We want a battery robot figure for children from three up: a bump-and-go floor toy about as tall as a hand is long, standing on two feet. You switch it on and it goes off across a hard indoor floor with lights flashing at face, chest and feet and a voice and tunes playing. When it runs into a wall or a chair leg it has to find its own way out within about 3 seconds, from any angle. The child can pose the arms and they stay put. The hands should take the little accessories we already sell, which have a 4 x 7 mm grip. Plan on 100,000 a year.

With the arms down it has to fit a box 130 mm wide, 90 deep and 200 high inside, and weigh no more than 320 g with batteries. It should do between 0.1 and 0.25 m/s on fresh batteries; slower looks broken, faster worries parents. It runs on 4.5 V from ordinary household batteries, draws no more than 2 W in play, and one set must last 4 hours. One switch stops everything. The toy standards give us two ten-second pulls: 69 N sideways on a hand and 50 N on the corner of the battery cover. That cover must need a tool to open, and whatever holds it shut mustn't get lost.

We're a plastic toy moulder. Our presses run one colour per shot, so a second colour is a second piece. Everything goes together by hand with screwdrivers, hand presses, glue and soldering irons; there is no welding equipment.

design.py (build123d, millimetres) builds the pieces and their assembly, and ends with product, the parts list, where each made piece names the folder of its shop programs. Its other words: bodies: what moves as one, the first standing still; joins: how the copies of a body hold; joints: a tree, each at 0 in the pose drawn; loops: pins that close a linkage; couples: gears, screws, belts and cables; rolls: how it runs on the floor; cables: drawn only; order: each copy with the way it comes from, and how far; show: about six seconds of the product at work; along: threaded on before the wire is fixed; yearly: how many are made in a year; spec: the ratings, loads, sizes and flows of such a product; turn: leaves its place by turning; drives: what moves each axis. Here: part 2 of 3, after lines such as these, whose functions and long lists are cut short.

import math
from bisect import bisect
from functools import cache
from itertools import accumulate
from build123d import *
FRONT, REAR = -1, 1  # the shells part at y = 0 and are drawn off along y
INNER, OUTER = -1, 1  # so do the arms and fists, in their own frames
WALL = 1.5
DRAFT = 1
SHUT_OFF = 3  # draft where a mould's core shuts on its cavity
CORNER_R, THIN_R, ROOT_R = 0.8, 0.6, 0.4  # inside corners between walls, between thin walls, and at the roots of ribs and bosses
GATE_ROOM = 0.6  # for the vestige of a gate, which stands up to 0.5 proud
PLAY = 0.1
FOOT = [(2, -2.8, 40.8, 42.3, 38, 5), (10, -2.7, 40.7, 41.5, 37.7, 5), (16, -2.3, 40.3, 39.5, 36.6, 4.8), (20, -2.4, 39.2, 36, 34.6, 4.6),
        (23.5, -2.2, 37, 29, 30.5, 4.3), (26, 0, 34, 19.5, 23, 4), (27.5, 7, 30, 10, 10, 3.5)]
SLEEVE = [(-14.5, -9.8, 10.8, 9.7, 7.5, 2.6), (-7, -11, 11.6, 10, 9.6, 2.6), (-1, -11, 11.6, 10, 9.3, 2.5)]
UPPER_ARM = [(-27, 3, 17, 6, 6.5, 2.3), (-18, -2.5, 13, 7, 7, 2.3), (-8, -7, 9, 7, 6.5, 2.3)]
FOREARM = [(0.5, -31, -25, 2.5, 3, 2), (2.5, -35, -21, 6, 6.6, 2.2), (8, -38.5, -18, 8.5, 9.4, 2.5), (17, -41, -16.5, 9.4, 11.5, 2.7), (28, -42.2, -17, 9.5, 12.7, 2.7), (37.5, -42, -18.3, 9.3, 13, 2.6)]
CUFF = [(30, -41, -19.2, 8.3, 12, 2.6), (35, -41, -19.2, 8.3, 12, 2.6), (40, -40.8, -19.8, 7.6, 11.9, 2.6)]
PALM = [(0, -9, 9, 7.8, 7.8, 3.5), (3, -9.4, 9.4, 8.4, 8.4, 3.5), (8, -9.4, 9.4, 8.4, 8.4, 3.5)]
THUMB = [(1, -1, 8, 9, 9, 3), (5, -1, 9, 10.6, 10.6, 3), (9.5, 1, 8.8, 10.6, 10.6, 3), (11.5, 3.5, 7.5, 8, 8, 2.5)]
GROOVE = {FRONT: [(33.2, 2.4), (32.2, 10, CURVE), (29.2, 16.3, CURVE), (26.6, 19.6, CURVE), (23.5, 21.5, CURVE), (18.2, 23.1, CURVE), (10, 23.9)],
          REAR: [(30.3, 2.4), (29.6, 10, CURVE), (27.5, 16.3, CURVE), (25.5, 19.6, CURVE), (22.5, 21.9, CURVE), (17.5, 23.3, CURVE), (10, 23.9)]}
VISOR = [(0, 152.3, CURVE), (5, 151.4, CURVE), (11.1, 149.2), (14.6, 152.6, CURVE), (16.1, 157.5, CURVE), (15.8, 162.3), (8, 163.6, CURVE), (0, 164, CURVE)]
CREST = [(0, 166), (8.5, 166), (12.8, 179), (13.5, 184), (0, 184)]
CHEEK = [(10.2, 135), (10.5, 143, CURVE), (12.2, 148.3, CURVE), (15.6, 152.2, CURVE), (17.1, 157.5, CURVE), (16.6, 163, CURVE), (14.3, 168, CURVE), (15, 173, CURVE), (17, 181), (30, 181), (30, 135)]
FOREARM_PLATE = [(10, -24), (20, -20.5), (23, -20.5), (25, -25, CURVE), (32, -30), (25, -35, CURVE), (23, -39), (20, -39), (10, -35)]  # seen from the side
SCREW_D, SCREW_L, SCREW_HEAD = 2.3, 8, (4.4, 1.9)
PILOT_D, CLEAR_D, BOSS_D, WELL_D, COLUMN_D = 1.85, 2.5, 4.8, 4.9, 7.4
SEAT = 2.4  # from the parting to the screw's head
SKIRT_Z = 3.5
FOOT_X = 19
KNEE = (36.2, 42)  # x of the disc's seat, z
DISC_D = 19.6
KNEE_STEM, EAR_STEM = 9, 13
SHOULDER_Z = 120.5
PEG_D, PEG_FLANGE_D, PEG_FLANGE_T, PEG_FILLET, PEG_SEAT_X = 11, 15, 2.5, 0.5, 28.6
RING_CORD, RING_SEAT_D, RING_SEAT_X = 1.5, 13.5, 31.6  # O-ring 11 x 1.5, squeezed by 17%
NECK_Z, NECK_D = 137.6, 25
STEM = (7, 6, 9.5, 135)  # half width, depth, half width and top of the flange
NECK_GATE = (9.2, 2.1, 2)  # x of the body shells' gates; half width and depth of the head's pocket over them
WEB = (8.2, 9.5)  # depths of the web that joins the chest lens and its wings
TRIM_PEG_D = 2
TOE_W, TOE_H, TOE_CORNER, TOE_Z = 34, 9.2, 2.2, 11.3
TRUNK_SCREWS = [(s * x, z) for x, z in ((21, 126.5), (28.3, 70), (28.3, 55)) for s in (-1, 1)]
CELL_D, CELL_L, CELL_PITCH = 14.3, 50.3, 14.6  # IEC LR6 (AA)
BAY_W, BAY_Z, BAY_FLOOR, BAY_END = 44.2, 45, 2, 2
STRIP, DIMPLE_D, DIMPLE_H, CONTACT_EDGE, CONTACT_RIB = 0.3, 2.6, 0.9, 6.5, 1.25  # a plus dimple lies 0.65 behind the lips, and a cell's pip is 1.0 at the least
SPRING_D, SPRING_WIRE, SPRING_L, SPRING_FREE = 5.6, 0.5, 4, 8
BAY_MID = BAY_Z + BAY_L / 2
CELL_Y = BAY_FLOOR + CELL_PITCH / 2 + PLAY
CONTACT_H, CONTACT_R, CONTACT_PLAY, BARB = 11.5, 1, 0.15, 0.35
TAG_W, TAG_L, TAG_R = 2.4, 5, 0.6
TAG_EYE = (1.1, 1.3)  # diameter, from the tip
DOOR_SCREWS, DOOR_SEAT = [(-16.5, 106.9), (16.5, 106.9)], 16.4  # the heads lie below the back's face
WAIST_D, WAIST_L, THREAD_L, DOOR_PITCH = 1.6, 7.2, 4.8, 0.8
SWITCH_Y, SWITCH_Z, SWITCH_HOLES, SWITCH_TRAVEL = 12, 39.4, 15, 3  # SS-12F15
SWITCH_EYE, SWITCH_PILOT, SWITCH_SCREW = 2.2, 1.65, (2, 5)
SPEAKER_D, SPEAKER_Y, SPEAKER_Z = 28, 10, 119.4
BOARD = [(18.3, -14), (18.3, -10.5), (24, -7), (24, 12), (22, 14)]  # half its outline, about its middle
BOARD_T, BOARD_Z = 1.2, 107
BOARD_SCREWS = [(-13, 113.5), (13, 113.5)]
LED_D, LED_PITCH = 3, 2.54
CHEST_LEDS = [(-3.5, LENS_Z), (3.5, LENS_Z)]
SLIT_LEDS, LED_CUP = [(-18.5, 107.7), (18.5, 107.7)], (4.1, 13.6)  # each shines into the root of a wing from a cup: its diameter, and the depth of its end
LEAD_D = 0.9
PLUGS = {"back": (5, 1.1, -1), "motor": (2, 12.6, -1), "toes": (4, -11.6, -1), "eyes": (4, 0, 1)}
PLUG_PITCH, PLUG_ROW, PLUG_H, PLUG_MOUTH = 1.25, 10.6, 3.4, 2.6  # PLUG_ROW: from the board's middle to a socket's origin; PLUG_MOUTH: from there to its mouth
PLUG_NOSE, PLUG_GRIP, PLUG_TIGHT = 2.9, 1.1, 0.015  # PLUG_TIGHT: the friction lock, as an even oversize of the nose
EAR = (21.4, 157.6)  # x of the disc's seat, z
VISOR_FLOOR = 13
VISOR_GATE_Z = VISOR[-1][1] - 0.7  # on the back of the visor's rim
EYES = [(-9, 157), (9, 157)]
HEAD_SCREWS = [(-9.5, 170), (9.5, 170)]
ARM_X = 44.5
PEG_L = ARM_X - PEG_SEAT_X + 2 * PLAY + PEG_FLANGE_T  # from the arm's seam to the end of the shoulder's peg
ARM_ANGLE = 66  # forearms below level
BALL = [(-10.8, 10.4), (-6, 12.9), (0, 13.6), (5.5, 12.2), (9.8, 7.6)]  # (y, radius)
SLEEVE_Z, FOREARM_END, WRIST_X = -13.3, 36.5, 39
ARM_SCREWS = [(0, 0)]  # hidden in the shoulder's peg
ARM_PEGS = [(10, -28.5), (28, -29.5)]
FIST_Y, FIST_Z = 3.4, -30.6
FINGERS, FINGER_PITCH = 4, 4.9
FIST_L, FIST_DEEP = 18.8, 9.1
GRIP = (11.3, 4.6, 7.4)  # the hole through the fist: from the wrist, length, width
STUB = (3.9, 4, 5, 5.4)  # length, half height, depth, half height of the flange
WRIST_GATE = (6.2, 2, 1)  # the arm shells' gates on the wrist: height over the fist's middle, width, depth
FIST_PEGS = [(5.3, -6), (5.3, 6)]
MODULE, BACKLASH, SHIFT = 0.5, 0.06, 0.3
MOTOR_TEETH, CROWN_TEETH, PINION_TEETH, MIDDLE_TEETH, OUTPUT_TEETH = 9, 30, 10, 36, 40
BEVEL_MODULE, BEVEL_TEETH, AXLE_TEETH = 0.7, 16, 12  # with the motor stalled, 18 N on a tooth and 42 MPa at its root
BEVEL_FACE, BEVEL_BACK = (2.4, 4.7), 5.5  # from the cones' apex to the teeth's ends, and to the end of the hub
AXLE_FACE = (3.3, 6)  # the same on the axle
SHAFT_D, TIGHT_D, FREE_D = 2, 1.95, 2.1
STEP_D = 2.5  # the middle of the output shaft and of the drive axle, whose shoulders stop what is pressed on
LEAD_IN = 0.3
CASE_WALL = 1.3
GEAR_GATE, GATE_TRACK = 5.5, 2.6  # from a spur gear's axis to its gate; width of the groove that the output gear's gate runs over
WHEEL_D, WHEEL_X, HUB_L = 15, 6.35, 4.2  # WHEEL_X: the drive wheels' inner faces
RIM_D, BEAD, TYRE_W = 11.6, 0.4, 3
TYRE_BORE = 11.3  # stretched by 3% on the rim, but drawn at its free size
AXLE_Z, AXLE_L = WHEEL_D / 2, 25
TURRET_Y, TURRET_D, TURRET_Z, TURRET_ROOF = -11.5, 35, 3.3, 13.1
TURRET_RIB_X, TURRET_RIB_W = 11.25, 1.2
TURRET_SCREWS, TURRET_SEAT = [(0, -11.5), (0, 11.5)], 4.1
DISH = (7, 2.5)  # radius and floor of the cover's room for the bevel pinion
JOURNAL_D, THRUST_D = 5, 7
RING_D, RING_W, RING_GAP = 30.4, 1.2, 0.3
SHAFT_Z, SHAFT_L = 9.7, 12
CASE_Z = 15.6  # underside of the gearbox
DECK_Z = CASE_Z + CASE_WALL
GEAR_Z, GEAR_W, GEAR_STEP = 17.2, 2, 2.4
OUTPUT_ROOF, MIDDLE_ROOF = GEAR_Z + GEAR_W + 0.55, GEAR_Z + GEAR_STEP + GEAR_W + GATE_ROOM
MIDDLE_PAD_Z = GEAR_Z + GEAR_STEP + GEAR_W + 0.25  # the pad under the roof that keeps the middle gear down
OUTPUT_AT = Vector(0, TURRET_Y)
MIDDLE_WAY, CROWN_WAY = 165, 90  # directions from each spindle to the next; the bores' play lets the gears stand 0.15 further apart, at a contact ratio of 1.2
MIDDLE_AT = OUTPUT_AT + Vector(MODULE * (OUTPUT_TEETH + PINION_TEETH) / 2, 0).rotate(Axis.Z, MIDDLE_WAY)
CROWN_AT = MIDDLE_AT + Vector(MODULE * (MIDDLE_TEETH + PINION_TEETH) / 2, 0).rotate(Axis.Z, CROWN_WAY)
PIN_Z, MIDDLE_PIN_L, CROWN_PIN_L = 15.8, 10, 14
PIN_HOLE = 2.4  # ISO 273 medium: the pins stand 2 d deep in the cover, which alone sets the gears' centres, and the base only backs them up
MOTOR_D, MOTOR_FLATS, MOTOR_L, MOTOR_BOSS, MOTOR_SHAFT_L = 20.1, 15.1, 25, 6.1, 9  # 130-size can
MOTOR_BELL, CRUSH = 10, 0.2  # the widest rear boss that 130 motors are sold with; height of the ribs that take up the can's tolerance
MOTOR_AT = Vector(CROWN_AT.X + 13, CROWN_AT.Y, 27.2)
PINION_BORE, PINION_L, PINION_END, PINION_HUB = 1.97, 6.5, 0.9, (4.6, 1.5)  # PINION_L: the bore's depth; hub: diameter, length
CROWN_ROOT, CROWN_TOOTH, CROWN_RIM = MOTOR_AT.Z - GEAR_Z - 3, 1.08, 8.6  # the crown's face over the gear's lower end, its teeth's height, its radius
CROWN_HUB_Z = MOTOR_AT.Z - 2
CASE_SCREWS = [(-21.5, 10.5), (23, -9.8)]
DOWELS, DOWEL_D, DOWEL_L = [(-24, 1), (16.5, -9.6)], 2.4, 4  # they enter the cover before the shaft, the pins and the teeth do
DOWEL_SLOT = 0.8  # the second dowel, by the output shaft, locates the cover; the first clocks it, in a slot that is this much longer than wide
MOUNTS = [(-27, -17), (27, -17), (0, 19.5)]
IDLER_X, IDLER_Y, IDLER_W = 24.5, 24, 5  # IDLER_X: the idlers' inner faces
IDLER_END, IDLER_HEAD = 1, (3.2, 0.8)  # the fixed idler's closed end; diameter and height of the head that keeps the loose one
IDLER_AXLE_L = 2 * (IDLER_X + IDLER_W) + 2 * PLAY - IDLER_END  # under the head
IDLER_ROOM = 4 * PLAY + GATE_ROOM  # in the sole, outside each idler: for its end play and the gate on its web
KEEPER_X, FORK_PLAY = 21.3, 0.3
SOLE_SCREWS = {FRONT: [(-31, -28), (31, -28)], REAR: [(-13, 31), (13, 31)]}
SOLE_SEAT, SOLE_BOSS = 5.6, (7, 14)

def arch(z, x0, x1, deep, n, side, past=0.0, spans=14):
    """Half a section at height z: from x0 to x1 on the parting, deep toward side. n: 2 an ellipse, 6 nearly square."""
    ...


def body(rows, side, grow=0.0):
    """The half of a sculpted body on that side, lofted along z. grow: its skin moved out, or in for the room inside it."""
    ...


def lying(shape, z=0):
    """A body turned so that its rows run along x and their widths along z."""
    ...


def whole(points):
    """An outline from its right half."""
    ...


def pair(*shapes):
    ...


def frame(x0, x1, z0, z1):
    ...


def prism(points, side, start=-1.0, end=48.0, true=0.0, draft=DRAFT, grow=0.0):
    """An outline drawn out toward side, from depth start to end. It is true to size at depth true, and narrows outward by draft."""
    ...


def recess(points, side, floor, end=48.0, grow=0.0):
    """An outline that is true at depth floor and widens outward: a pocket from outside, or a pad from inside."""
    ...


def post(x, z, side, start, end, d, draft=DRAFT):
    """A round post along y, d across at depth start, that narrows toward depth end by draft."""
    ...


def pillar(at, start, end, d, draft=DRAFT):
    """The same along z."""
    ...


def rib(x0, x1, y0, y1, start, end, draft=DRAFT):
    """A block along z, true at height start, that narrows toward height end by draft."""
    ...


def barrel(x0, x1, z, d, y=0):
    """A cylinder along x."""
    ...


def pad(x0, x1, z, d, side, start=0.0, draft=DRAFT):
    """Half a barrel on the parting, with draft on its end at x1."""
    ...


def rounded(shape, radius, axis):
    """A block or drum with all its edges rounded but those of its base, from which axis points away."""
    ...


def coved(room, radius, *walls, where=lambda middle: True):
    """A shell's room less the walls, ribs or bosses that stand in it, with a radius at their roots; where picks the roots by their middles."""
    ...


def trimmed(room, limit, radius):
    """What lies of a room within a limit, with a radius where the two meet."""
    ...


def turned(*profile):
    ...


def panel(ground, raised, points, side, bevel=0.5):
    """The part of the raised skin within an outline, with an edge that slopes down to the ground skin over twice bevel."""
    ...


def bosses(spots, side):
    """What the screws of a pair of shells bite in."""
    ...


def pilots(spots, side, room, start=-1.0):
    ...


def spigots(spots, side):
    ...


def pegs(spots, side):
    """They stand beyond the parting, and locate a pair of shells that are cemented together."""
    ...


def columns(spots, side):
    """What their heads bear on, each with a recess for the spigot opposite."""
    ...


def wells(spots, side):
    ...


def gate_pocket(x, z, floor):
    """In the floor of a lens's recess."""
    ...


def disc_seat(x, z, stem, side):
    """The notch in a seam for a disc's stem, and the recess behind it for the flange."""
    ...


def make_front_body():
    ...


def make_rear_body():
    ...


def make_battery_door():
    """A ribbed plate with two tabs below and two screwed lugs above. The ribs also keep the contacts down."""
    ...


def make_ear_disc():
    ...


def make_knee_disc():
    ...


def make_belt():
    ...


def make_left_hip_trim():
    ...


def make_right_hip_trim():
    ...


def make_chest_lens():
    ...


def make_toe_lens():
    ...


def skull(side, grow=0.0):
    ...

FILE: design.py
def helmet(side):
    half, deep, flange, top = STEM
    stem = [(0, top - WALL), (flange, top - WALL), (flange, top), (half, top), (half, NECK_Z + 2), (0, NECK_Z + 2)]
    with BuildPart() as skin:
        add(dome := skull(side))
        add(panel(dome, skull(side, 1.4), whole(CREST), side, 0.6))
        add(pair(panel(dome, skull(side, 1.3), CHEEK, side, 0.55)))
        add(pair(pad(15, *EAR, DISC_D - 0.4, side)))
        add(Solid.make_cylinder(NECK_D / 2, 8, Plane.XY.offset(NECK_Z - 1)) & prism(frame(-20, 20, NECK_Z + PLAY, 150), side, 0))
        add(prism([p for p in whole(stem) if p[0]], side, 0, deep))  # square, so that the head can't twist its wires
    return skin.part


def head_room(side):
    half, deep, _, top = STEM
    with BuildPart() as room:
        add(skull(side, -WALL))
        add(Solid.make_cylinder(NECK_D / 2 - WALL - 0.5, 9, Plane.XY.offset(NECK_Z)) & prism(frame(-20, 20, NECK_Z + 1.7, 150), side, -0.3))
        add(prism(frame(WALL - half, half - WALL, top - 2, NECK_Z + 6), side, -0.3, deep - WALL, draft=SHUT_OFF))  # the wires' way
        x, wide, far = NECK_GATE
        add(prism(frame(x - wide, x + wide, NECK_Z - PLAY, NECK_Z + GATE_ROOM), side, -0.3, far, far, SHUT_OFF))  # room for the body's gate
    return room.part


@cache
def head_front_skin():
    with BuildPart() as skin:
        add(helmet(FRONT))
        add(recess(whole(VISOR), FRONT, VISOR_FLOOR, 25, grow=PLAY) + gate_pocket(0, VISOR_GATE_Z, VISOR_FLOOR), mode=Mode.SUBTRACT)
        add([post(x, z, FRONT, VISOR_FLOOR - 2, VISOR_FLOOR + 1, LED_D + PLAY, -0.5) for x, z in EYES], mode=Mode.SUBTRACT)
    return skin.part


@cache
def head_front_hollow():
    with BuildPart() as hollow:
        add(room := head_room(FRONT))
        add(recess(whole(VISOR), FRONT, VISOR_FLOOR - WALL, 25, grow=WALL), mode=Mode.SUBTRACT)
        add(bosses(HEAD_SCREWS, FRONT), mode=Mode.SUBTRACT)
        add(pilots(HEAD_SCREWS, FRONT, room))
        add(disc_seat(*EAR, EAR_STEM, FRONT))
    return hollow.part


def make_head_front():
    with BuildPart() as shell:
        add(head_front_skin())
        add(head_front_hollow(), mode=Mode.SUBTRACT)
        add(spigots(HEAD_SCREWS, FRONT))
    return shell.part


@cache
def head_rear_skin():
    return helmet(REAR) - wells(HEAD_SCREWS, REAR)


@cache
def head_rear_hollow():
    return head_room(REAR) - columns(HEAD_SCREWS, REAR) + disc_seat(*EAR, EAR_STEM, REAR)


def make_head_rear():
    with BuildPart() as shell:
        add(head_rear_skin())
        add(head_rear_hollow(), mode=Mode.SUBTRACT)
    return shell.part


def make_visor():
    with BuildPart() as visor:
        add(skull(FRONT, -0.1) & prism(whole(VISOR), FRONT, VISOR_FLOOR, 25, true=VISOR_FLOOR))
        add(skull(FRONT, -1.4) & prism(whole(VISOR), FRONT, VISOR_FLOOR - 1, 25, true=VISOR_FLOOR, grow=-1.2), mode=Mode.SUBTRACT)
    return visor.part


# ---------------------------------------------------------------- arms


def ball(side, grow=0.0):
    rim = [(r + grow * (1 - (y / 14) ** 2 / 2), y * (1 + grow / 11)) for y, r in BALL if y * side >= 0][::side]
    with BuildPart() as dome:
        with BuildSketch():
            with BuildLine():
                crown = Spline(rim, tangents=[(-0.03, side), Vector(rim[-1]) - Vector(rim[-2]) + Vector(-1.5, 0)])
                Polyline(crown @ 1, (0, rim[-1][1] + side * 0.25), (0, 0), crown @ 0)
            make_face()
            if grow < 0 and side == INNER:
                fillet(vertices().sort_by_distance(crown @ 1)[0], 2 * CORNER_R)
        revolve(axis=Axis.Y)
    return dome.part


def arm_body(side, grow=0.0):
    corner = CORNER_R * (grow < 0)
    with BuildPart() as limb:
        add(ball(side, grow))
        add(trimmed(body(SLEEVE, side, grow), prism(frame(-20, 20, SLEEVE_Z, 5), side, grow=grow), corner))
        add(body(UPPER_ARM, side, grow))
        add(trimmed(lying(body(FOREARM, side, grow)), prism(frame(-5, FOREARM_END, -50, -10), side, grow=grow * 0.8), corner))
    return limb.part


@cache
def arm_skin(side):
    with BuildPart() as skin:
        add(arm_body(side))
        add(lying(body(CUFF, side)) & prism(frame(20, WRIST_X, -50, -10), side))
        if side == OUTER:
            add(panel(lying(body(FOREARM, side)), lying(body(FOREARM, side, 0.7)), FOREARM_PLATE, side, 0.4))
            add([post(0, 0, side, 8, 11.4, 15.5, 18), post(0, 0, side, 10, 13.2, 10.8, 8)])
        else:
            with BuildSketch():  # the shoulder's peg
                root = (PEG_D / 2, PEG_FLANGE_T - PEG_L)
                Polygon((0, -10), (0, -PEG_L), (PEG_FLANGE_D / 2 - 0.05, -PEG_L), (PEG_FLANGE_D / 2, root[1]), root, (PEG_D / 2, -10), align=None)
                fillet(vertices().sort_by_distance((*root, 0))[0], PEG_FILLET)
            revolve(axis=Axis.Y)
            add(wells(ARM_SCREWS, side), mode=Mode.SUBTRACT)
    return skin.part


@cache
def arm_hollow(side):
    long, half, deep, _ = STUB
    room, sockets = arm_body(side, -WALL), [post(x, z, side, -1, 15, 4.2, -0.6) for x, z in ARM_PEGS]
    with BuildPart() as hollow:
        add(room if side == OUTER else coved(room, ROOT_R, *columns(ARM_SCREWS, side), *sockets))
        floor = deep + side * FIST_Y + PLAY
        add(prism(frame(WRIST_X - long - 2, WRIST_X + PLAY, FIST_Z - half, FIST_Z + half), side, -0.3, floor, floor, SHUT_OFF))  # for the fist's stub
        if side == OUTER:
            add(post(0, 0, side, 6, 11, 10.5, 20))
            add(bosses(ARM_SCREWS, side), mode=Mode.SUBTRACT)
            add([post(x, z, side, -1, 9.5, PILOT_D + 0.05, 0.5) for x, z in ARM_SCREWS])
            add([post(x, z, side, -1, 15, 2.4, -0.6) for x, z in ARM_PEGS], mode=Mode.SUBTRACT)
        else:
            add([post(x, z, side, -1, 6.5, TRIM_PEG_D + PLAY, 0.5) for x, z in ARM_PEGS])
    return hollow.part


@cache
def make_left_arm_outer():
    with BuildPart() as shell:
        add(arm_skin(OUTER))
        add(arm_hollow(OUTER), mode=Mode.SUBTRACT)
        add(spigots(ARM_SCREWS, OUTER) + pegs(ARM_PEGS, OUTER))
    return shell.part


@cache
def make_left_arm_inner():
    with BuildPart() as shell:
        add(arm_skin(INNER))
        add(arm_hollow(INNER), mode=Mode.SUBTRACT)
    return shell.part


def make_right_arm_outer():
    return mirror(make_left_arm_outer(), Plane.XZ)


def make_right_arm_inner():
    return mirror(make_left_arm_inner(), Plane.XZ)


def finger(side, z):
    with BuildPart() as knuckle:
        extrude(Face(arch(z - FINGER_PITCH / 2 - 0.25, 3, FIST_L, FIST_DEEP, 3.5, side)), FINGER_PITCH + 0.5, dir=(0, 0, 1))
        fillet(edges().filter_by(GeomType.BSPLINE), 1.9)
    return knuckle.part


@cache
def fist_skin(side):
    long, half, deep, flange = STUB
    stub = [(2, -half), (2, half), (-long, half), (-long, flange), (-long - 1.4, flange), (-long - 1.4, -flange), (-long, -flange), (-long, -half)]
    high = FINGERS * FINGER_PITCH / 2 + 0.15
    with BuildPart() as skin:
        add([finger(side, FINGER_PITCH * (k - (FINGERS - 1) / 2)) for k in range(FINGERS)])
        add(lying(body(PALM, side)))
        if side == INNER:
            add(lying(body(THUMB, side)))
        add(prism(frame(PLAY, 30, -high, high), side), mode=Mode.INTERSECT)
        add(prism(stub, side, 0, deep))
    return skin.part


@cache
def fist_hollow(side):
    long, half, deep, _ = STUB
    at, length, width = GRIP
    high = FINGERS * FINGER_PITCH / 2
    with BuildPart() as hollow:
        extrude(Face(arch(-high, 2, FIST_L - 2.1, FIST_DEEP - 2.1, 3.2, side, 0.3)), 2 * high, dir=(0, 0, 1))
        add(prism(frame(0, 30, 1.8 - high, high - 1.8), side), mode=Mode.INTERSECT)
        add(prism(frame(-long, 6, WALL - half, half - WALL), side, -0.3, deep - WALL))
        add([post(x, z, side, -1, 12, 4.2, -DRAFT) for x, z in FIST_PEGS], mode=Mode.SUBTRACT)
        add(prism(frame(at - length / 2, at + length / 2, -high - 1, high + 1), side, -0.3, width / 2, width / 4, SHUT_OFF))
        if side == OUTER:
            add([post(x, z, side, -1, 5, TRIM_PEG_D + PLAY, 0.5) for x, z in FIST_PEGS])
        else:
            z, wide, far = WRIST_GATE
            floor = FIST_Y + far + 0.4
            add(prism(frame(0, GATE_ROOM, z - wide / 2, z + wide / 2), side, -0.3, floor, floor, SHUT_OFF, PLAY))  # room for the arm's gates
    return hollow.part


def make_fist_outer():
    """The same half serves both hands."""
    with BuildPart() as shell:
        add(fist_skin(OUTER))
        add(fist_hollow(OUTER), mode=Mode.SUBTRACT)
    return shell.part


@cache
def make_left_fist_inner():
    with BuildPart() as shell:
        add(fist_skin(INNER))
        add(fist_hollow(INNER), mode=Mode.SUBTRACT)
        add(pegs(FIST_PEGS, INNER))
    return shell.part


def make_right_fist_inner():
    return mirror(make_left_fist_inner(), Plane.XZ)


# ---------------------------------------------------------------- drive


def flank(teeth, shift, radius, module=MODULE):
    """Half the angle of a 20 degree involute tooth at that radius."""
    pitch, pressure = module * teeth / 2, math.radians(20)
    rolled = math.acos(min(pitch * math.cos(pressure) / radius, 1))
    thick = module * (math.pi / 2 + 2 * shift * math.tan(pressure)) - BACKLASH
    return math.degrees(thick / 2 / pitch + math.tan(pressure) - pressure - math.tan(rolled) + rolled)


def toothed(teeth, steps):
    """A wheel's outline with a tooth on +x, from (radius, half angle) at the root, along the flank and at the tip."""
    edges = []
    for k in range(teeth):
        rising, falling, following = ([Vector(r, 0).rotate(Axis.Z, 360 * (k + more) / teeth + way * half) for r, half in steps] for way, more in ((-1, 0), (1, 0), (-1, 1)))
        for side in (rising, falling):
            edges += [Edge.make_three_point_arc(*side[-3:]), *(Edge.make_line(a, b) for a, b in zip(side[:-3], side[1:]))]
        edges += [Edge.make_line(rising[-1], falling[-1]), Edge.make_line(falling[0], following[0])]
    return Face(Wire(edges))


def spur(teeth, z):
    """Pinions are shifted out and wheels in by the same amount; the teeth are long enough to stay in mesh 0.3 off their centres."""
    shift, pitch = SHIFT if teeth < 17 else -SHIFT, MODULE * teeth / 2
    below, above = (1.25, 0.9) if teeth < 17 else (1.35, 1.1)
    root, base, tip = pitch + MODULE * (shift - below), pitch * math.cos(math.radians(20)), pitch + MODULE * (shift + above)
    start = max(root, base)
    radii = [root] * (root < base) + [start, (start + tip) / 2, tip]
    return Pos(0, 0, z) * toothed(teeth, [(r, flank(teeth, shift, r)) for r in radii])


def mouth(d, z, way, at=(0, 0)):
    """The lead-in of a hole that begins at height z and runs up (1) or down (-1)."""
    return pillar(at, z, z + way * (LEAD_IN + 0.1), d + 1.2 * LEAD_IN, 31)


def bore(d, z0, z1, at=(0, 0)):
    """A hole for a steel shaft, with a lead-in at each end."""
    return pillar(at, z0, z1, d, 0) + mouth(d, z0, 1, at) + mouth(d, z1, -1, at)


def make_motor_pinion():
    """A hub rings the bore's mouth, and the closed end stops on the motor's shaft."""
    hub, long = PINION_HUB
    with BuildPart() as gear:
        extrude(spur(MOTOR_TEETH, long), PINION_L + PINION_END - long, dir=(0, 0, 1))
        add(pillar((0, 0), long, 0, hub))
        add(pillar((0, 0), 0, PINION_L, PINION_BORE, 0) + mouth(PINION_BORE, 0, 1), mode=Mode.SUBTRACT)
    return gear.part


def make_crown_gear():
    """Crown teeth for the motor's pinion, over a pinion that drives the middle gear."""
    pitch, root, tip, top = MODULE * CROWN_TEETH / 2, CROWN_ROOT, CROWN_ROOT + CROWN_TOOTH, CROWN_HUB_Z - GEAR_Z
    with BuildPart() as gear:
        Cylinder(1.9, GEAR_STEP, align=(Align.CENTER, Align.CENTER, Align.MIN))
        extrude(spur(PINION_TEETH, GEAR_STEP - 0.2), root - 1 - GEAR_STEP, dir=(0, 0, 1))
        add(Solid.make_cylinder(CROWN_RIM, 1.2, Plane.XY.offset(root - 1.2)))
        add(pillar((0, 0), root, top, 4))
        with BuildSketch(Plane.YZ.offset(pitch - 0.1)):
            Polygon((-0.56, root), (0.56, root), (0.13, tip), (-0.13, tip), align=None)
        tooth = extrude(amount=CROWN_RIM - pitch, mode=Mode.PRIVATE)
        with PolarLocations(0, CROWN_TEETH):
            add(tooth)
        add(bore(FREE_D, 0, top), mode=Mode.SUBTRACT)
    return gear.part


def make_middle_gear():
    with BuildPart() as gear:
        extrude(spur(PINION_TEETH, 0), GEAR_STEP, dir=(0, 0, 1))
        extrude(spur(MIDDLE_TEETH, GEAR_STEP), GEAR_W, dir=(0, 0, 1))
        add(bore(FREE_D, 0, GEAR_STEP + GEAR_W), mode=Mode.SUBTRACT)
    return gear.part


def make_output_gear():
    with BuildPart() as gear:
        extrude(spur(OUTPUT_TEETH, 0), GEAR_W, dir=(0, 0, 1))
        Cylinder(2.2, GEAR_W + 0.3, align=(Align.CENTER, Align.CENTER, Align.MIN))
        add(bore(TIGHT_D, 0, GEAR_W + 0.3), mode=Mode.SUBTRACT)
    return gear.part

def bevel(teeth, mate, face, back):
    """A straight bevel gear with its cone's apex at the origin; the teeth are those of the spur gear on its back cone."""
    pitch, cone = BEVEL_MODULE * teeth / 2, math.atan(teeth / mate)
    slant, reach = 1 / math.cos(cone), pitch / math.sin(cone)
    rises = [BEVEL_MODULE * k for k in (-1.25, -0.45, 0.25, 1)]
    steps = [(math.tan(cone + math.atan(rise / reach)), slant * flank(teeth * slant, 0, pitch * slant + rise, BEVEL_MODULE)) for rise in rises]
    with BuildPart() as gear:
        loft([Pos(0, 0, z) * toothed(teeth, [(slope * z, half) for slope, half in steps]) for z in face], ruled=True)
        Cylinder(pitch + BEVEL_MODULE / slant, 20, mode=Mode.INTERSECT)
        add(pillar((0, 0), face[1], back, 4.6))
        add(bore(TIGHT_D, face[0], back), mode=Mode.SUBTRACT)
    return gear.part


def make_bevel_gear():
    return bevel(BEVEL_TEETH, AXLE_TEETH, BEVEL_FACE, BEVEL_BACK)


def make_bevel_pinion():
    return bevel(AXLE_TEETH, BEVEL_TEETH, AXLE_FACE, WHEEL_X)


# Where the steel rods are thicker: diameter, from, to
SHAFT_STEP = (STEP_D, AXLE_Z + BEVEL_BACK - SHAFT_Z, GEAR_Z - SHAFT_Z)
AXLE_STEP = (STEP_D, AXLE_L / 2 - WHEEL_X, AXLE_L / 2 + AXLE_FACE[0])
IDLER_STEP = (IDLER_HEAD[0], IDLER_AXLE_L, IDLER_AXLE_L + IDLER_HEAD[1])


def rod_profile(length, step=None):
    """(radius, z) of a pointed rod, with a thicker step or head."""
    radius, point = SHAFT_D / 2, LEAD_IN
    thick = [(radius, step[1]), (step[0] / 2, step[1]), (step[0] / 2, step[2]), (radius, step[2])] if step else []
    end = [(radius, length - point), (radius - point, length)] if not step or step[2] < length else []
    return [(0, 0), (radius - point, 0), (radius, point), *(thick if end else thick[:-1]), *end, (0, length)]


def make_output_shaft():
    return turned(*rod_profile(SHAFT_L, SHAFT_STEP))


def make_crown_pin():
    return turned(*rod_profile(CROWN_PIN_L))


def make_middle_pin():
    return turned(*rod_profile(MIDDLE_PIN_L))


def make_drive_axle():
    return turned(*rod_profile(AXLE_L, AXLE_STEP))


def make_idler_axle():
    return turned(*rod_profile(IDLER_STEP[2], IDLER_STEP))


def bead(d):
    """(radius, z) across a rim, with the ridge that keeps its tyre on."""
    return [(d / 2 - 0.03, 0), (d / 2, TYRE_W / 2 - 2 * BEAD), (d / 2 + BEAD, TYRE_W / 2), (d / 2, TYRE_W / 2 + 2 * BEAD), (d / 2 - 0.03, TYRE_W)]


def make_drive_wheel():
    with BuildPart() as wheel:
        with BuildSketch(Plane.XZ):
            Polygon((0, 0), *bead(RIM_D), (RIM_D / 2 - 1.3, TYRE_W), (RIM_D / 2 - 1.4, 1.4), (2.3, 1.4), (2.2, HUB_L), (0, HUB_L), align=None)
        revolve(axis=Axis.Z)
        add(bore(TIGHT_D, 0, HUB_L), mode=Mode.SUBTRACT)
    return wheel.part


def make_tyre():
    with BuildPart() as tyre:
        with BuildSketch(Plane.XZ):
            Polygon(*bead(TYRE_BORE)[::-1], (WHEEL_D / 2, 0), (WHEEL_D / 2, TYRE_W), align=None)
            fillet(vertices().group_by(Axis.X)[-1], 0.8)
        revolve(axis=Axis.Z)
    return tyre.part


def idler(hole):
    """A wheel along z with its hub, web and rim of one thickness. The web lies on the outer side, where it is gated."""
    radius, web = WHEEL_D / 2, IDLER_W - 1.4
    with BuildPart() as wheel:
        with BuildSketch(Plane.XZ):
            Polygon((0, -0.55), (2.1, -0.55), (2.3, web), (radius - 1.6, web), (radius - 1.5, 0), (radius - 0.5, 0), (radius, 1), (radius, IDLER_W - 2), (radius - 0.5, IDLER_W),
                    (0, IDLER_W), align=None)
        revolve(axis=Axis.Z)
        add(hole, mode=Mode.SUBTRACT)
    return wheel.part


def make_idler_wheel():
    """It is pressed on until the axle meets the end of its bore."""
    return idler(pillar((0, 0), -0.55, IDLER_W - IDLER_END, TIGHT_D, 0) + mouth(TIGHT_D, -0.55, 1))


def make_loose_wheel():
    """The other idler runs free on the axle, so that neither skids in a turn."""
    return idler(bore(FREE_D, -0.55, IDLER_W))


def wheel_slots(z0, z1, half):
    return pair(rib(WHEEL_X - 0.4, WHEEL_X + TYRE_W + 0.4, -half, half, z0, z1, 0))


def axle_ribs(start, end):
    """Turret and cover each hold half of the axle's two bearings."""
    return pair(rib(TURRET_RIB_X - TURRET_RIB_W / 2, TURRET_RIB_X + TURRET_RIB_W / 2, -3.5, 3.5, start, end, -0.6))


def make_turret():
    """An upturned cup. The shoulder of its journal carries the toy, and its ribs hold the upper half of the axle."""
    radius, roof, inner, outer, ring, top = TURRET_D / 2, TURRET_ROOF + 1.2, (RING_D - RING_W) / 2, (RING_D + RING_W) / 2, CASE_Z - RING_GAP, GEAR_Z - PLAY
    with BuildPart() as turret:
        with BuildSketch(Plane.XZ):
            Polygon((radius, TURRET_Z), (radius - 0.2, TURRET_ROOF + 0.4), (radius - 1, roof), (outer, roof), (outer - 0.15, ring), (inner + 0.15, ring), (inner, roof),
                    (THRUST_D / 2 + 0.1, roof), (THRUST_D / 2, CASE_Z - 0.02), (JOURNAL_D / 2, CASE_Z - 0.02), (JOURNAL_D / 2, top - LEAD_IN), (JOURNAL_D / 2 - LEAD_IN, top), (0, top),
                    (0, TURRET_ROOF), (radius - 1.5, TURRET_ROOF), (radius - CASE_WALL, TURRET_Z), align=None)
            fillet(vertices().sort_by_distance((radius - 1.5, TURRET_ROOF, 0))[0], CORNER_R)
        revolve(axis=Axis.Z)
        add(axle_ribs(AXLE_Z, TURRET_ROOF + 0.5))
        add([pillar(at, TURRET_SEAT + CASE_WALL, TURRET_ROOF + 0.5, BOSS_D, -DRAFT) for at in TURRET_SCREWS])
        add([pillar(at, TURRET_SEAT, TURRET_ROOF, PILOT_D + 0.05, 0.5) for at in TURRET_SCREWS], mode=Mode.SUBTRACT)
        add(barrel(-AXLE_L / 2, AXLE_L / 2, AXLE_Z, FREE_D), mode=Mode.SUBTRACT)
        add(wheel_slots(TURRET_ROOF, CASE_Z, 5.6), mode=Mode.SUBTRACT)
        add(bore(STEP_D + PLAY, TURRET_ROOF, top), mode=Mode.SUBTRACT)
    return turret.part


def make_turret_cover():
    """Its rim centres it in the turret, and the sockets for the turret's two bosses clock it."""
    radius, under, (dish, floor), seat = TURRET_D / 2, TURRET_Z - CASE_WALL, DISH, TURRET_SEAT + CASE_WALL
    with BuildPart() as cover:
        with BuildSketch(Plane.XZ):
            Polygon((0, floor - 1), (dish + 0.7, floor - 1), (dish + 1.5, under), (radius - 0.7, under), (radius, under + 0.7), (radius, TURRET_Z), (radius - 1.45, TURRET_Z), (radius - 1.6, TURRET_Z + 1),
                    (radius - 2.6, TURRET_Z + 1), (radius - 2.7, TURRET_Z), (dish + 0.6, TURRET_Z), (dish, floor), (0, floor), align=None)
        revolve(axis=Axis.Z)
        add(axle_ribs(AXLE_Z - 0.02, TURRET_Z - 0.5))
        add([pillar(at, seat + 1.2, TURRET_Z - 0.5, COLUMN_D - 0.2, -DRAFT) for at in TURRET_SCREWS])
        add([socket(at, seat, seat + 1.2) for at in TURRET_SCREWS], mode=Mode.SUBTRACT)
        add([pillar(at, TURRET_SEAT, 0, WELL_D, -DRAFT) + pillar(at, 0, AXLE_Z, CLEAR_D, 0) for at in TURRET_SCREWS], mode=Mode.SUBTRACT)
        add(barrel(-AXLE_L / 2, AXLE_L / 2, AXLE_Z, FREE_D), mode=Mode.SUBTRACT)
        add(wheel_slots(0, TURRET_Z, 6.8), mode=Mode.SUBTRACT)
    return cover.part


def socket(at, floor, rim):
    """A seat for the end of a screw boss."""
    return pillar(at, floor, rim, BOSS_D + 2 * PLAY, -DRAFT) + mouth(BOSS_D + 3 * PLAY, rim, math.copysign(1, floor - rim), at)


def motor_saddle(start, end):
    """The wall that the motor's face bears on; base and cover each hold half of its boss."""
    x, y, z = MOTOR_AT
    return rib(x - 1.3, x - 0.2, y - 3.9, y + 3.9, start, end, -0.6) - barrel(x - 3, x + 1, z, MOTOR_BOSS + PLAY, y)


def make_gearbox_base():
    x, y, z = MOTOR_AT
    pad_z = GEAR_Z - 0.02
    with BuildPart() as base:
        with BuildSketch(Plane.XY.offset(CASE_Z)):
            Polygon(*whole([(9, -24.5), (31.3, -21.3), (31.3, -13), (28.5, 15.5), (10, 15.5), (3.8, 23.6)]), align=None)
            fillet(vertices(), 3)
            with Locations(OUTPUT_AT):
                Circle(RING_D / 2 + RING_W)
            with Locations(CASE_SCREWS + MOUNTS):
                Circle(CLEAR_D / 2, mode=Mode.SUBTRACT)
        extrude(amount=CASE_WALL)
        with BuildSketch(Plane(OUTPUT_AT + Vector(0, 0, DECK_Z))):  # room for the output gear's gate
            Circle(GEAR_GATE + GATE_TRACK / 2)
            Circle(GEAR_GATE - GATE_TRACK / 2, mode=Mode.SUBTRACT)
        extrude(amount=GEAR_Z - GATE_ROOM - DECK_Z, taper=30, mode=Mode.SUBTRACT)
        add([pillar(at, pad_z, DECK_Z, 3.8, -30) for at in (MIDDLE_AT, CROWN_AT)])  # the gears lie on these
        add(pillar(OUTPUT_AT, GEAR_Z - PLAY, DECK_Z, THRUST_D, -30))
        add([bore(PIN_HOLE, CASE_Z, pad_z, at) for at in (MIDDLE_AT, CROWN_AT)], mode=Mode.SUBTRACT)
        add(pillar(OUTPUT_AT, CASE_Z, GEAR_Z, JOURNAL_D + PLAY, 0), mode=Mode.SUBTRACT)
        add([pillar(at, DECK_Z, DECK_Z + DOWEL_L - 0.8, DOWEL_D, 0.5) + pillar(at, DECK_Z + DOWEL_L - 0.8, DECK_Z + DOWEL_L, DOWEL_D - 0.1, 35) for at in DOWELS])
        add([pillar(at, CASE_Z, CASE_Z - 1.2, COLUMN_D - 0.2) - socket(at, CASE_Z, CASE_Z - 1.2) for at in MOUNTS])  # for the sole's posts
        add(motor_saddle(z - 0.02, DECK_Z - 0.5))
        add([rib(x + u, x + u + 1.1, y - 5, y + 5, z - MOTOR_FLATS / 2 - 0.02, DECK_Z - 0.5, -DRAFT) for u in (10.5, 18)])  # under the can
    return base.part


def gearbox_room(grow, start):
    """The chambers of the three spindles and the motor; with grow, the cover's outside."""
    x, y, z = MOTOR_AT
    roof = 0.9 * grow
    with BuildPart() as room:
        for at, radius, top in ((OUTPUT_AT, 10.8, OUTPUT_ROOF), (MIDDLE_AT, 9.8, MIDDLE_ROOF), (CROWN_AT, CROWN_RIM + 0.45, z + 3.2)):
            add(rounded(pillar(at, top + roof, start, 2 * (radius + grow), -DRAFT), THIN_R + roof, Axis.Z))
        add(rounded(rib(x - 6 - grow, x + MOTOR_L + 0.05 + grow, y - MOTOR_D / 2 - grow, y + MOTOR_D / 2 + grow, z + MOTOR_FLATS / 2 + CRUSH + roof, start, -0.6), THIN_R + roof, Axis.Z))
    return room.part


def dowel_slot(*steps):
    """A slot at the first dowel that points to the second, through steps of (height, width)."""
    (x, y), (u, v) = DOWELS
    with BuildPart() as slot:
        for z, wide in steps:
            with BuildSketch(Plane((x, y, z))):
                SlotCenterToCenter(DOWEL_SLOT, wide, rotation=math.degrees(math.atan2(v - y, u - x)))
        loft(ruled=True)
    return slot.part


@cache
def gearbox_cover_skin():
    x, y, z = MOTOR_AT
    with BuildPart() as skin:
        add(gearbox_room(CASE_WALL, DECK_Z))
        add([pillar(OUTPUT_AT, SHAFT_Z + SHAFT_L + 1.4, GEAR_Z + 2, 4.6, -DRAFT), pillar(MIDDLE_AT, PIN_Z + MIDDLE_PIN_L + 1, GEAR_Z + 4, 4.4, -DRAFT)])
        add([pillar(at, CASE_Z + SCREW_L + 1.9, DECK_Z, BOSS_D + 0.4, -DRAFT) for at in CASE_SCREWS])
        add([pillar(at, DECK_Z + DOWEL_L + 1.4, DECK_Z, DOWEL_D + 2.2 + more, -DRAFT) for at, more in zip(DOWELS, (DOWEL_SLOT, 0))])
    return skin.part


@cache
def gearbox_cover_hollow():
    x, y, z = MOTOR_AT
    with BuildPart() as hollow:
        add(gearbox_room(0, DECK_Z - 1))
        add(motor_saddle(z + 0.02, z + 10), mode=Mode.SUBTRACT)
        add([pillar(CROWN_AT, CROWN_HUB_Z + 0.15, z + 5, 4.2, -DRAFT), pillar(MIDDLE_AT, MIDDLE_PAD_Z, MIDDLE_ROOF + 0.1, 3.8, -30)], mode=Mode.SUBTRACT)
        add([rib(x + u, x + u + 0.3, y - 4, y + 4, z + MOTOR_FLATS / 2 - 0.02, z + 10, -30) for u in (6, 16)], mode=Mode.SUBTRACT)  # crush ribs
        terminals, bell = rib(x + MOTOR_L - 1, x + MOTOR_L + 3, y - 7.5, y + 7.5, z + 3.4, DECK_Z - 1, -SHUT_OFF), barrel(x + MOTOR_L - 1, x + MOTOR_L + 3, z, MOTOR_BELL + 0.6, y)
        add((terminals + bell) & rib(x, x + MOTOR_L + 1.6, y - 10, y + 10, z + 6, DECK_Z - 2, -SHUT_OFF))  # the window for the motor's terminals and its rear boss
        add(pillar(OUTPUT_AT, DECK_Z, SHAFT_Z + SHAFT_L + 0.3, FREE_D, 0) + mouth(FREE_D, OUTPUT_ROOF, 1, OUTPUT_AT))
        add([pillar(MIDDLE_AT, DECK_Z, PIN_Z + MIDDLE_PIN_L, TIGHT_D, 0) + mouth(TIGHT_D, MIDDLE_PAD_Z, 1, MIDDLE_AT),
             pillar(CROWN_AT, DECK_Z, PIN_Z + CROWN_PIN_L, TIGHT_D, 0) + mouth(TIGHT_D, CROWN_HUB_Z + 0.15, 1, CROWN_AT)])
        wide, end = DOWEL_D + PLAY, DECK_Z + DOWEL_L + 0.3
        add(dowel_slot((DECK_Z, wide + 1.2 * LEAD_IN), (DECK_Z + LEAD_IN, wide), (end, wide - 0.08)))
        add(pillar(DOWELS[1], DECK_Z, end, wide, 0.5) + mouth(wide, DECK_Z, 1, DOWELS[1]))
        add([pillar(at, DECK_Z - 1, CASE_Z + SCREW_L + 0.7, PILOT_D + 0.05, 0.5) for at in CASE_SCREWS])
    return hollow.part


def make_gearbox_cover():
    with BuildPart() as cover:
        add(gearbox_cover_skin())
        add(gearbox_cover_hollow(), mode=Mode.SUBTRACT)
    return cover.part


def make_sole():
    top, inset, opening = SKIRT_Z + WALL, WALL + 0.25, TURRET_D + 2
    _, x0, x1, toe, heel, n = FOOT[0]
    with BuildPart() as sole:
        with BuildSketch(Plane.XY.offset(SKIRT_Z)):
            halves = [Face(arch(0, x0 + inset + 0.1, x1 - inset - 0.1, deep - inset - 0.2, n, side, spans=22)) for side, deep in ((FRONT, toe), (REAR, heel))]
            add(halves)
            mirror(about=Plane.YZ)
            Polygon(*frame(-8, 8, 0.5 - GROOVE[FRONT][0][0], GROOVE[REAR][0][0] - 0.5), align=None)
        extrude(amount=WALL)
        add(pillar(OUTPUT_AT, top + 3, SKIRT_Z + 1, opening + 2.6, -DRAFT))  # guard round the turret
        add([pillar(at, CASE_Z, top - 0.5, BOSS_D, -DRAFT) for at in MOUNTS])
        add([pillar(at, SOLE_BOSS[0] - 0.02, top - 0.5, COLUMN_D - 0.2, -DRAFT) for at in SOLE_SCREWS[FRONT] + SOLE_SCREWS[REAR]])
        add(pair(rib(IDLER_X - 2, IDLER_X - 0.75, IDLER_Y - 3, IDLER_Y + 3, AXLE_Z + 2, top - 0.5, -DRAFT)))  # forks for the idler axle
        low, slot = AXLE_Z - FORK_PLAY + PLAY, SHAFT_D + 2 * PLAY
        add(barrel(-IDLER_X, IDLER_X, low, slot, IDLER_Y) + rib(-IDLER_X, IDLER_X, IDLER_Y - slot / 2, IDLER_Y + slot / 2, low, AXLE_Z + 3, -2), mode=Mode.SUBTRACT)
        add(pair(rib(IDLER_X - 0.65, IDLER_X + IDLER_W + IDLER_ROOM, IDLER_Y - 7.7, IDLER_Y + 7.7, 0, top, 0)), mode=Mode.SUBTRACT)
        add(pillar(OUTPUT_AT, SKIRT_Z, top + 4, opening, -DRAFT), mode=Mode.SUBTRACT)
        add([pillar(at, CASE_Z, top + 0.5, PILOT_D + 0.05, 0.5) for at in MOUNTS], mode=Mode.SUBTRACT)
        add([pillar(at, SOLE_SEAT, 0, WELL_D, -DRAFT) + pillar(at, 0, AXLE_Z, CLEAR_D, 0) for at in SOLE_SCREWS[FRONT] + SOLE_SCREWS[REAR]], mode=Mode.SUBTRACT)
    return sole.part


# ---------------------------------------------------------------- electrics


def contact_outline(spots, tag):
    """Corners as (x, y, radius). The edge toward +y goes first into the bay's slot, and a barb on each side bites in its walls."""
    x, y = max(spots) + CONTACT_EDGE, CELL_D / 2
    half = [(x, y - CONTACT_H, CONTACT_R), (x, y - 4, 0), (x + BARB, y - 3.8, 0), (x, y - 2, 0), (x, y, CONTACT_R)]
    return whole(half + [(TAG_W / 2, y, TAG_R), (TAG_W / 2, y + TAG_L, TAG_R)] * tag)


def contact(spots, tag=False):
    """A strip with a dimple for each cell, flat in xy."""
    corners = contact_outline(spots, tag)
    with BuildPart() as strip:
        with BuildSketch():
            Polygon(*(p[:2] for p in corners), align=None)
            for x, y, radius in corners:
                if radius:
                    fillet(vertices().sort_by_distance((x, y, 0))[0], radius)
            if tag:
                with Locations((0, CELL_D / 2 + TAG_L - TAG_EYE[1])):
                    Circle(TAG_EYE[0] / 2, mode=Mode.SUBTRACT)
        extrude(amount=STRIP)
        for z, mode in ((STRIP, Mode.ADD), (0, Mode.SUBTRACT)):
            with Locations(*((x, 0, z) for x in spots)):
                Cone(DIMPLE_D / 2 + DIMPLE_H, DIMPLE_D / 2, DIMPLE_H, align=(Align.CENTER, Align.CENTER, Align.MIN), mode=mode)
    return strip.part


def make_bridge_contact():
    return contact([-CELL_PITCH / 2, CELL_PITCH / 2])


def make_end_contact():
    return contact([0], tag=True)


def make_contact_spring():
    with BuildPart() as coil:
        with BuildSketch():
            Circle(SPRING_D / 2)
            Circle(SPRING_D / 2 - SPRING_WIRE, mode=Mode.SUBTRACT)
        extrude(amount=SPRING_L)
    return coil.part


def make_sound_board():
    """Its copper, its parts and its sockets face the rear (+z); the four chest lamps stand on the other side."""
    with BuildPart() as board:
        with BuildSketch():
            Polygon(*whole(BOARD), align=None)
            with Locations([(x, z - BOARD_Z) for x, z in BOARD_SCREWS]):
                Circle(CLEAR_D / 2, mode=Mode.SUBTRACT)
            with Locations([(x, z - BOARD_Z) for x, z in CHEST_LEDS + SLIT_LEDS]), GridLocations(0, LED_PITCH, 1, 2):
                Circle(LEAD_D / 2, mode=Mode.SUBTRACT)
        extrude(amount=BOARD_T)
    return board.part


# ---------------------------------------------------------------- bought parts


def screw_with(d, *shank):
    """A pan head with a cross recess, on a shank of (radius, z) from its tip up."""
    across, high = (size * d / SCREW_D for size in SCREW_HEAD)
    with BuildPart() as screw:
        add(turned((0, shank[0][1]), *shank, (across / 2, 0), (across / 2, 0.58 * high), (across / 3, high), (0, high)))
        with Locations((0, 0, high)):
            Box(2.4, 0.5, 1.8, mode=Mode.SUBTRACT)
            Box(0.5, 2.4, 1.8, mode=Mode.SUBTRACT)
    return screw.part


@cache
def make_screw(d=SCREW_D, length=SCREW_L):
    return screw_with(d, (0.1 * d, -length), (d / 2, 0.8 * d - length), (d / 2, 0))


def make_door_screw():
    length = WAIST_L + THREAD_L
    return screw_with(SCREW_D, (WAIST_D / 2, -length), (SCREW_D / 2, 0.5 - length), (SCREW_D / 2, -WAIST_L), (WAIST_D / 2, -WAIST_L), (WAIST_D / 2, 0))


def plug_nose(poles, grow=0.0):
    """The section that plug and socket share, with its key."""
    half = PLUG_PITCH * (poles - 1) / 2 + 0.9 + grow
    with BuildPart() as nose:
        with BuildSketch(Plane.XZ.offset(PLUG_MOUTH)):
            Polygon(*whole([(half, 0.7 - grow), (half, 2.4 + grow), (half - 0.6, 2.4 + grow), (half - 0.6, 2.9 + grow)]), align=None)
        extrude(amount=-PLUG_NOSE)
    return nose.part


def make_socket(poles):
    """It stands on z = 0 with its mouth toward -y."""
    wide = PLUG_PITCH * (poles - 1) + 3
    with BuildPart() as housing:
        with Locations((0, -PLUG_MOUTH)):
            Box(wide, 4.2, PLUG_H, align=(Align.CENTER, Align.MIN, Align.MIN))
        add(plug_nose(poles), mode=Mode.SUBTRACT)
        with Locations((0, -0.5)):
            Box(wide + 3.4, 2.2, 0.25, align=(Align.CENTER, Align.CENTER, Align.MIN))  # solder tabs
        with Locations((0, 2.1)), GridLocations(PLUG_PITCH, 0, poles, 1):
            Box(0.32, 1.2, 0.25, align=(Align.CENTER, Align.CENTER, Align.MIN))
    return housing.part


def make_plug(poles):
    with BuildPart() as housing:
        add(plug_nose(poles, PLUG_TIGHT))
        with Locations((0, -PLUG_MOUTH, 0.2)):
            Box(PLUG_PITCH * (poles - 1) + 3, PLUG_GRIP, PLUG_H - 0.2, align=(Align.CENTER, Align.MAX, Align.MIN))
    return housing.part


def make_cell():
    return turned((0, 0), (6.75, 0), (CELL_D / 2, 0.5), (CELL_D / 2, 48.6), (6.75, 49.1), (2.55, 49.1), (2.55, CELL_L), (0, CELL_L))


def make_led():
    with BuildPart() as lamp:
        add(turned((0, 0), (1.9, 0), (1.9, 1), (LED_D / 2, 1), (LED_D / 2, 3.66), (0, 3.66)))
        with Locations((0, 0, 3.66)):
            Sphere(LED_D / 2)
        with GridLocations(LED_PITCH, 0, 2, 1):
            Box(0.46, 0.5, 4, align=(Align.CENTER, Align.CENTER, Align.MAX))
    return lamp.part


def make_friction_ring():
    return Torus((PEG_D + RING_CORD) / 2, RING_CORD / 2)


def make_motor():
    with BuildPart() as motor:
        for less, top, long in ((0, 0, MOTOR_L - 5), (1, 5 - MOTOR_L, 5)):  # the can, and its end cap
            with BuildSketch(Plane.XY.offset(top)):
                Circle((MOTOR_D - less) / 2)
                Rectangle(MOTOR_D, MOTOR_FLATS - less, mode=Mode.INTERSECT)
            extrude(amount=-long)
        fillet(faces().sort_by(Axis.Z)[-1].edges(), 0.9)
        add([pillar((0, 0), 0, 1.6, MOTOR_BOSS, 0), pillar((0, 0), -MOTOR_L, -MOTOR_L - 1.5, MOTOR_BOSS, 0)])
        Cylinder(SHAFT_D / 2 + 0.02, 5.2, mode=Mode.SUBTRACT)
        with Locations((-6.6, 0, -MOTOR_L), (6.6, 0, -MOTOR_L)):
            Box(0.4, 2, 3, align=(Align.CENTER, Align.CENTER, Align.MAX))  # terminals
    return motor.part


def make_motor_shaft():
    with BuildPart() as shaft:
        add(pillar((0, 0), -2.5, MOTOR_SHAFT_L, SHAFT_D, 0))
        chamfer(edges().group_by(Axis.Z)[-1], 0.2)
    return shaft.part


def make_speaker():
    """The rim's face lies on z = 0 and the magnet below it."""
    radius = SPEAKER_D / 2
    with BuildPart() as speaker:
        add(turned((0, -5), (6.75, -5), (6.75, -3.1), (11.4, -3.1), (11.9, -1.1), (radius, -1.1), (radius, 0), (radius - 2, 0), (radius - 2.3, -0.5), (4.9, -1.8), (2.5, -0.9), (0, -0.6)))
        with Locations((0, -8.9, -3.4)):
            Box(5.2, 3.6, 0.6)  # solder pads
    return speaker.part


def make_switch():
    """The face of its eared frame lies on z = 0."""
    with BuildPart() as switch:
        with BuildSketch():
            RectangleRounded(SWITCH_HOLES + 4.6, 5.7, 1)
            with GridLocations(SWITCH_HOLES, 0, 2, 1):
                Circle(SWITCH_EYE / 2, mode=Mode.SUBTRACT)
        extrude(amount=-0.4)
        Box(10.2, 5.7, 5, align=(Align.CENTER, Align.CENTER, Align.MAX))
        Box(3 + SWITCH_TRAVEL + 0.04, 3.1, 3, mode=Mode.SUBTRACT)
        with Locations((0, 0, -5)), GridLocations(3, 0, 3, 1):
            Box(0.4, 1.5, 3, align=(Align.CENTER, Align.CENTER, Align.MAX))
    return switch.part


def make_switch_slider():
    with BuildPart() as slider:
        with Locations((0, 0, -1.48)):
            Box(3, 3, 9.5, align=(Align.CENTER, Align.CENTER, Align.MIN))
    return slider.part


# ---------------------------------------------------------------- places

TO_FRONT, TO_REAR, TO_LEFT, TO_RIGHT, TO_FLOOR = (90, 0, 0), (-90, 0, 0), (0, 90, 0), (0, -90, 0), (180, 0, 0)  # where a piece's z points
LEFT_ARM, RIGHT_ARM = (Location((x, 0, SHOULDER_Z), (ARM_ANGLE, 0, -90)) for x in (ARM_X, -ARM_X))
LEFT_FIST, RIGHT_FIST = LEFT_ARM * Pos(WRIST_X, FIST_Y, FIST_Z), RIGHT_ARM * Pos(WRIST_X, -FIST_Y, FIST_Z)
TURRET = Pos(OUTPUT_AT)
UPPER_END = Location((0, 0, 2 * BAY_MID), (0, 180, 0))  # from the cell bay's lower end to its upper
CONTACT_Z = BAY_Z + CONTACT_RIB
MOTOR = Location(Plane(MOTOR_AT, x_dir=(0, -1, 0), z_dir=(-1, 0, 0)))
BOARD_Y = BOARD_T - WEB[0]
LED_BACK = WALL + 1  # from a recess's floor to the back of its lamp's flange
TOE_LEDS = [(-FOOT_X, TOE_Z), (FOOT_X, TOE_Z)]
PLUG_AT = {name: Location((x, BOARD_Y, BOARD_Z + edge * PLUG_ROW), (-90, 0, 90 - 90 * edge)) for name, (_, x, edge) in PLUGS.items()}


def meshed(angle, teeth, way, mate):
    """How far a gear with mate teeth is turned to mesh with one that stands at angle, if it lies in direction way from it."""
    return way + 180 + 180 / mate - (angle - way) * teeth / mate


MIDDLE_TURN = meshed(0, OUTPUT_TEETH, MIDDLE_WAY, PINION_TEETH)
CROWN_TURN = meshed(MIDDLE_TURN, MIDDLE_TEETH, CROWN_WAY, PINION_TEETH)
PINION_TURN = 90 - CROWN_TURN * CROWN_TEETH / MOTOR_TEETH

if __name__ == "__main__":
    ear_disc, knee_disc, toe_lens, fist_outer, ring = make_ear_disc(), make_knee_disc(), make_toe_lens(), make_fist_outer(), make_friction_ring()
    drive_wheel, tyre = make_drive_wheel(), make_tyre()
    bridge_contact, end_contact, spring, cell, led = make_bridge_contact(), make_end_contact(), make_contact_spring(), make_cell(), make_led()
    screw, switch_screw, door_screw = make_screw(), make_screw(*SWITCH_SCREW), make_door_screw()
    lamp_socket, lamp_plug = make_socket(PLUGS["toes"][0]), make_plug(PLUGS["toes"][0])
    assembly = Compound(children=[
        Location() * make_front_body(),  # Front body-1
        Location() * make_rear_body(),  # Rear body-1
        *[Location((x, SEAT, z), TO_REAR) * screw for x, z in TRUNK_SCREWS],  # Body screw
        Location() * make_battery_door(),  # Battery door-1
        *[Location((x, DOOR_SEAT, z), TO_REAR) * door_screw for x, z in DOOR_SCREWS],  # Door screw
        Location() * make_belt(),  # Belt-1
        Location() * make_left_hip_trim(),  # Left hip trim-1
        Location() * make_right_hip_trim(),  # Right hip trim-1
        *[Location((s * KNEE[0], 0, KNEE[1]), (0, s * 90, 0)) * knee_disc for s in (-1, 1)],  # Knee disc
        Location() * make_chest_lens(),  # Chest lens-1
        *[Pos(s * FOOT_X, 0, 0) * toe_lens for s in (-1, 1)],  # Toe lens
        Location() * make_head_front(),  # Head front-1
        Location() * make_head_rear(),  # Head rear-1
        *[Location((x, SEAT, z), TO_REAR) * screw for x, z in HEAD_SCREWS],  # Head screw
        Location() * make_visor(),  # Visor-1
        *[Location((s * EAR[0], 0, EAR[1]), (0, s * 90, 0)) * ear_disc for s in (-1, 1)],  # Ear disc
        LEFT_ARM * make_left_arm_outer(),  # Left arm outer-1
        LEFT_ARM * make_left_arm_inner(),  # Left arm inner-1
        RIGHT_ARM * make_right_arm_outer(),  # Right arm outer-1
        RIGHT_ARM * make_right_arm_inner(),  # Right arm inner-1
        *[LEFT_ARM * Location((x, -SEAT, z), TO_FRONT) * screw for x, z in ARM_SCREWS],  # Arm screw
        *[RIGHT_ARM * Location((x, SEAT, z), TO_REAR) * screw for x, z in ARM_SCREWS],  # Arm screw
        LEFT_FIST * fist_outer,  # Fist outer-1
        RIGHT_FIST * Rot(180, 0, 0) * fist_outer,  # Fist outer-2
        LEFT_FIST * make_left_fist_inner(),  # Left fist inner-1
        RIGHT_FIST * make_right_fist_inner(),  # Right fist inner-1
        *[Location((s * (RING_SEAT_X + RING_CORD / 2), 0, SHOULDER_Z), TO_LEFT) * ring for s in (1, -1)],  # Friction ring
        Location() * make_sole(),  # Sole-1
        *[Location((x, y, SOLE_SEAT), TO_FLOOR) * screw for x, y in SOLE_SCREWS[FRONT] + SOLE_SCREWS[REAR]],  # Sole screw
        Location((IDLER_X + IDLER_W - IDLER_END, IDLER_Y, AXLE_Z), TO_RIGHT) * make_idler_axle(),  # Idler axle-1
        Location((IDLER_X, IDLER_Y, AXLE_Z), TO_LEFT) * make_idler_wheel(),  # Idler wheel-1
        Location((-IDLER_X, IDLER_Y, AXLE_Z), TO_RIGHT) * make_loose_wheel(),  # Loose wheel-1
        Location() * make_gearbox_base(),  # Gearbox base-1
        Location() * make_gearbox_cover(),  # Gearbox cover-1
        *[Location((x, y, CASE_Z), TO_FLOOR) * screw for x, y in CASE_SCREWS],  # Gearbox screw
        *[Pos(x, y, DECK_Z) * screw for x, y in MOUNTS],  # Mounting screw
        MOTOR * make_motor(),  # Motor-1
        MOTOR * make_motor_shaft(),  # Motor shaft-1
        MOTOR * Location((0, 0, MOTOR_SHAFT_L - PINION_L), (0, 0, PINION_TURN)) * make_motor_pinion(),  # Motor pinion-1
        Pos(CROWN_AT) * Pos(0, 0, PIN_Z) * make_crown_pin(),  # Crown pin-1
        Pos(MIDDLE_AT) * Pos(0, 0, PIN_Z) * make_middle_pin(),  # Middle pin-1
        Pos(CROWN_AT) * Location((0, 0, GEAR_Z), (0, 0, CROWN_TURN)) * make_crown_gear(),  # Crown gear-1
        Pos(MIDDLE_AT) * Location((0, 0, GEAR_Z), (0, 0, MIDDLE_TURN)) * make_middle_gear(),  # Middle gear-1

        TURRET * Pos(0, 0, GEAR_Z) * make_output_gear(),  # Output gear-1
        TURRET * Pos(0, 0, SHAFT_Z) * make_output_shaft(),  # Output shaft-1
        TURRET * Pos(0, 0, AXLE_Z) * make_bevel_gear(),  # Bevel gear-1
        TURRET * Location((0, 0, AXLE_Z), (0, 90, 180 / AXLE_TEETH)) * make_bevel_pinion(),  # Bevel pinion-1
        TURRET * make_turret(),  # Turret-1
        TURRET * make_turret_cover(),  # Turret cover-1
        *[TURRET * Location((x, y, TURRET_SEAT), TO_FLOOR) * screw for x, y in TURRET_SCREWS],  # Turret screw
        TURRET * Location((-AXLE_L / 2, 0, AXLE_Z), TO_LEFT) * make_drive_axle(),  # Drive axle-1
        *[TURRET * Location((s * WHEEL_X, 0, AXLE_Z), (0, s * 90, 0)) * drive_wheel for s in (1, -1)],  # Drive wheel
        *[TURRET * Location((s * WHEEL_X, 0, AXLE_Z), (0, s * 90, 0)) * tyre for s in (1, -1)],  # Tyre
        *[end * Location((CELL_PITCH, CELL_Y, CONTACT_Z), (0, 0, 180)) * end_contact for end in (Location(), UPPER_END)],  # End contact
        *[end * Location((-CELL_PITCH / 2, CELL_Y, CONTACT_Z), (0, 0, 180)) * bridge_contact for end in (Location(), UPPER_END)],  # Bridge contact
        *[end * Pos(x, CELL_Y, CONTACT_Z + STRIP) * spring for end, x in ((UPPER_END, -CELL_PITCH), (Location(), 0), (UPPER_END, CELL_PITCH))],  # Contact spring
        *[end * Pos(x, CELL_Y, CONTACT_Z + STRIP + SPRING_L) * cell for end, x in ((UPPER_END, -CELL_PITCH), (Location(), 0), (UPPER_END, CELL_PITCH))],  # Cell
        Location((0, SWITCH_Y, SWITCH_Z), TO_REAR) * make_switch(),  # Switch-1
        Location((-SWITCH_TRAVEL / 2, SWITCH_Y, SWITCH_Z), TO_REAR) * make_switch_slider(),  # Switch slider-1
        *[Location((s * SWITCH_HOLES / 2, SWITCH_Y - 0.4, SWITCH_Z), TO_FRONT) * switch_screw for s in (-1, 1)],  # Switch screw
        Location((0, SPEAKER_Y, SPEAKER_Z), (-90, 0, 180)) * make_speaker(),  # Speaker-1
        Location((0, -WEB[0], BOARD_Z), (-90, 0, 180)) * make_sound_board(),  # Sound board-1
        PLUG_AT["back"] * make_socket(PLUGS["back"][0]),  # Back socket-1
        PLUG_AT["back"] * make_plug(PLUGS["back"][0]),  # Back plug-1
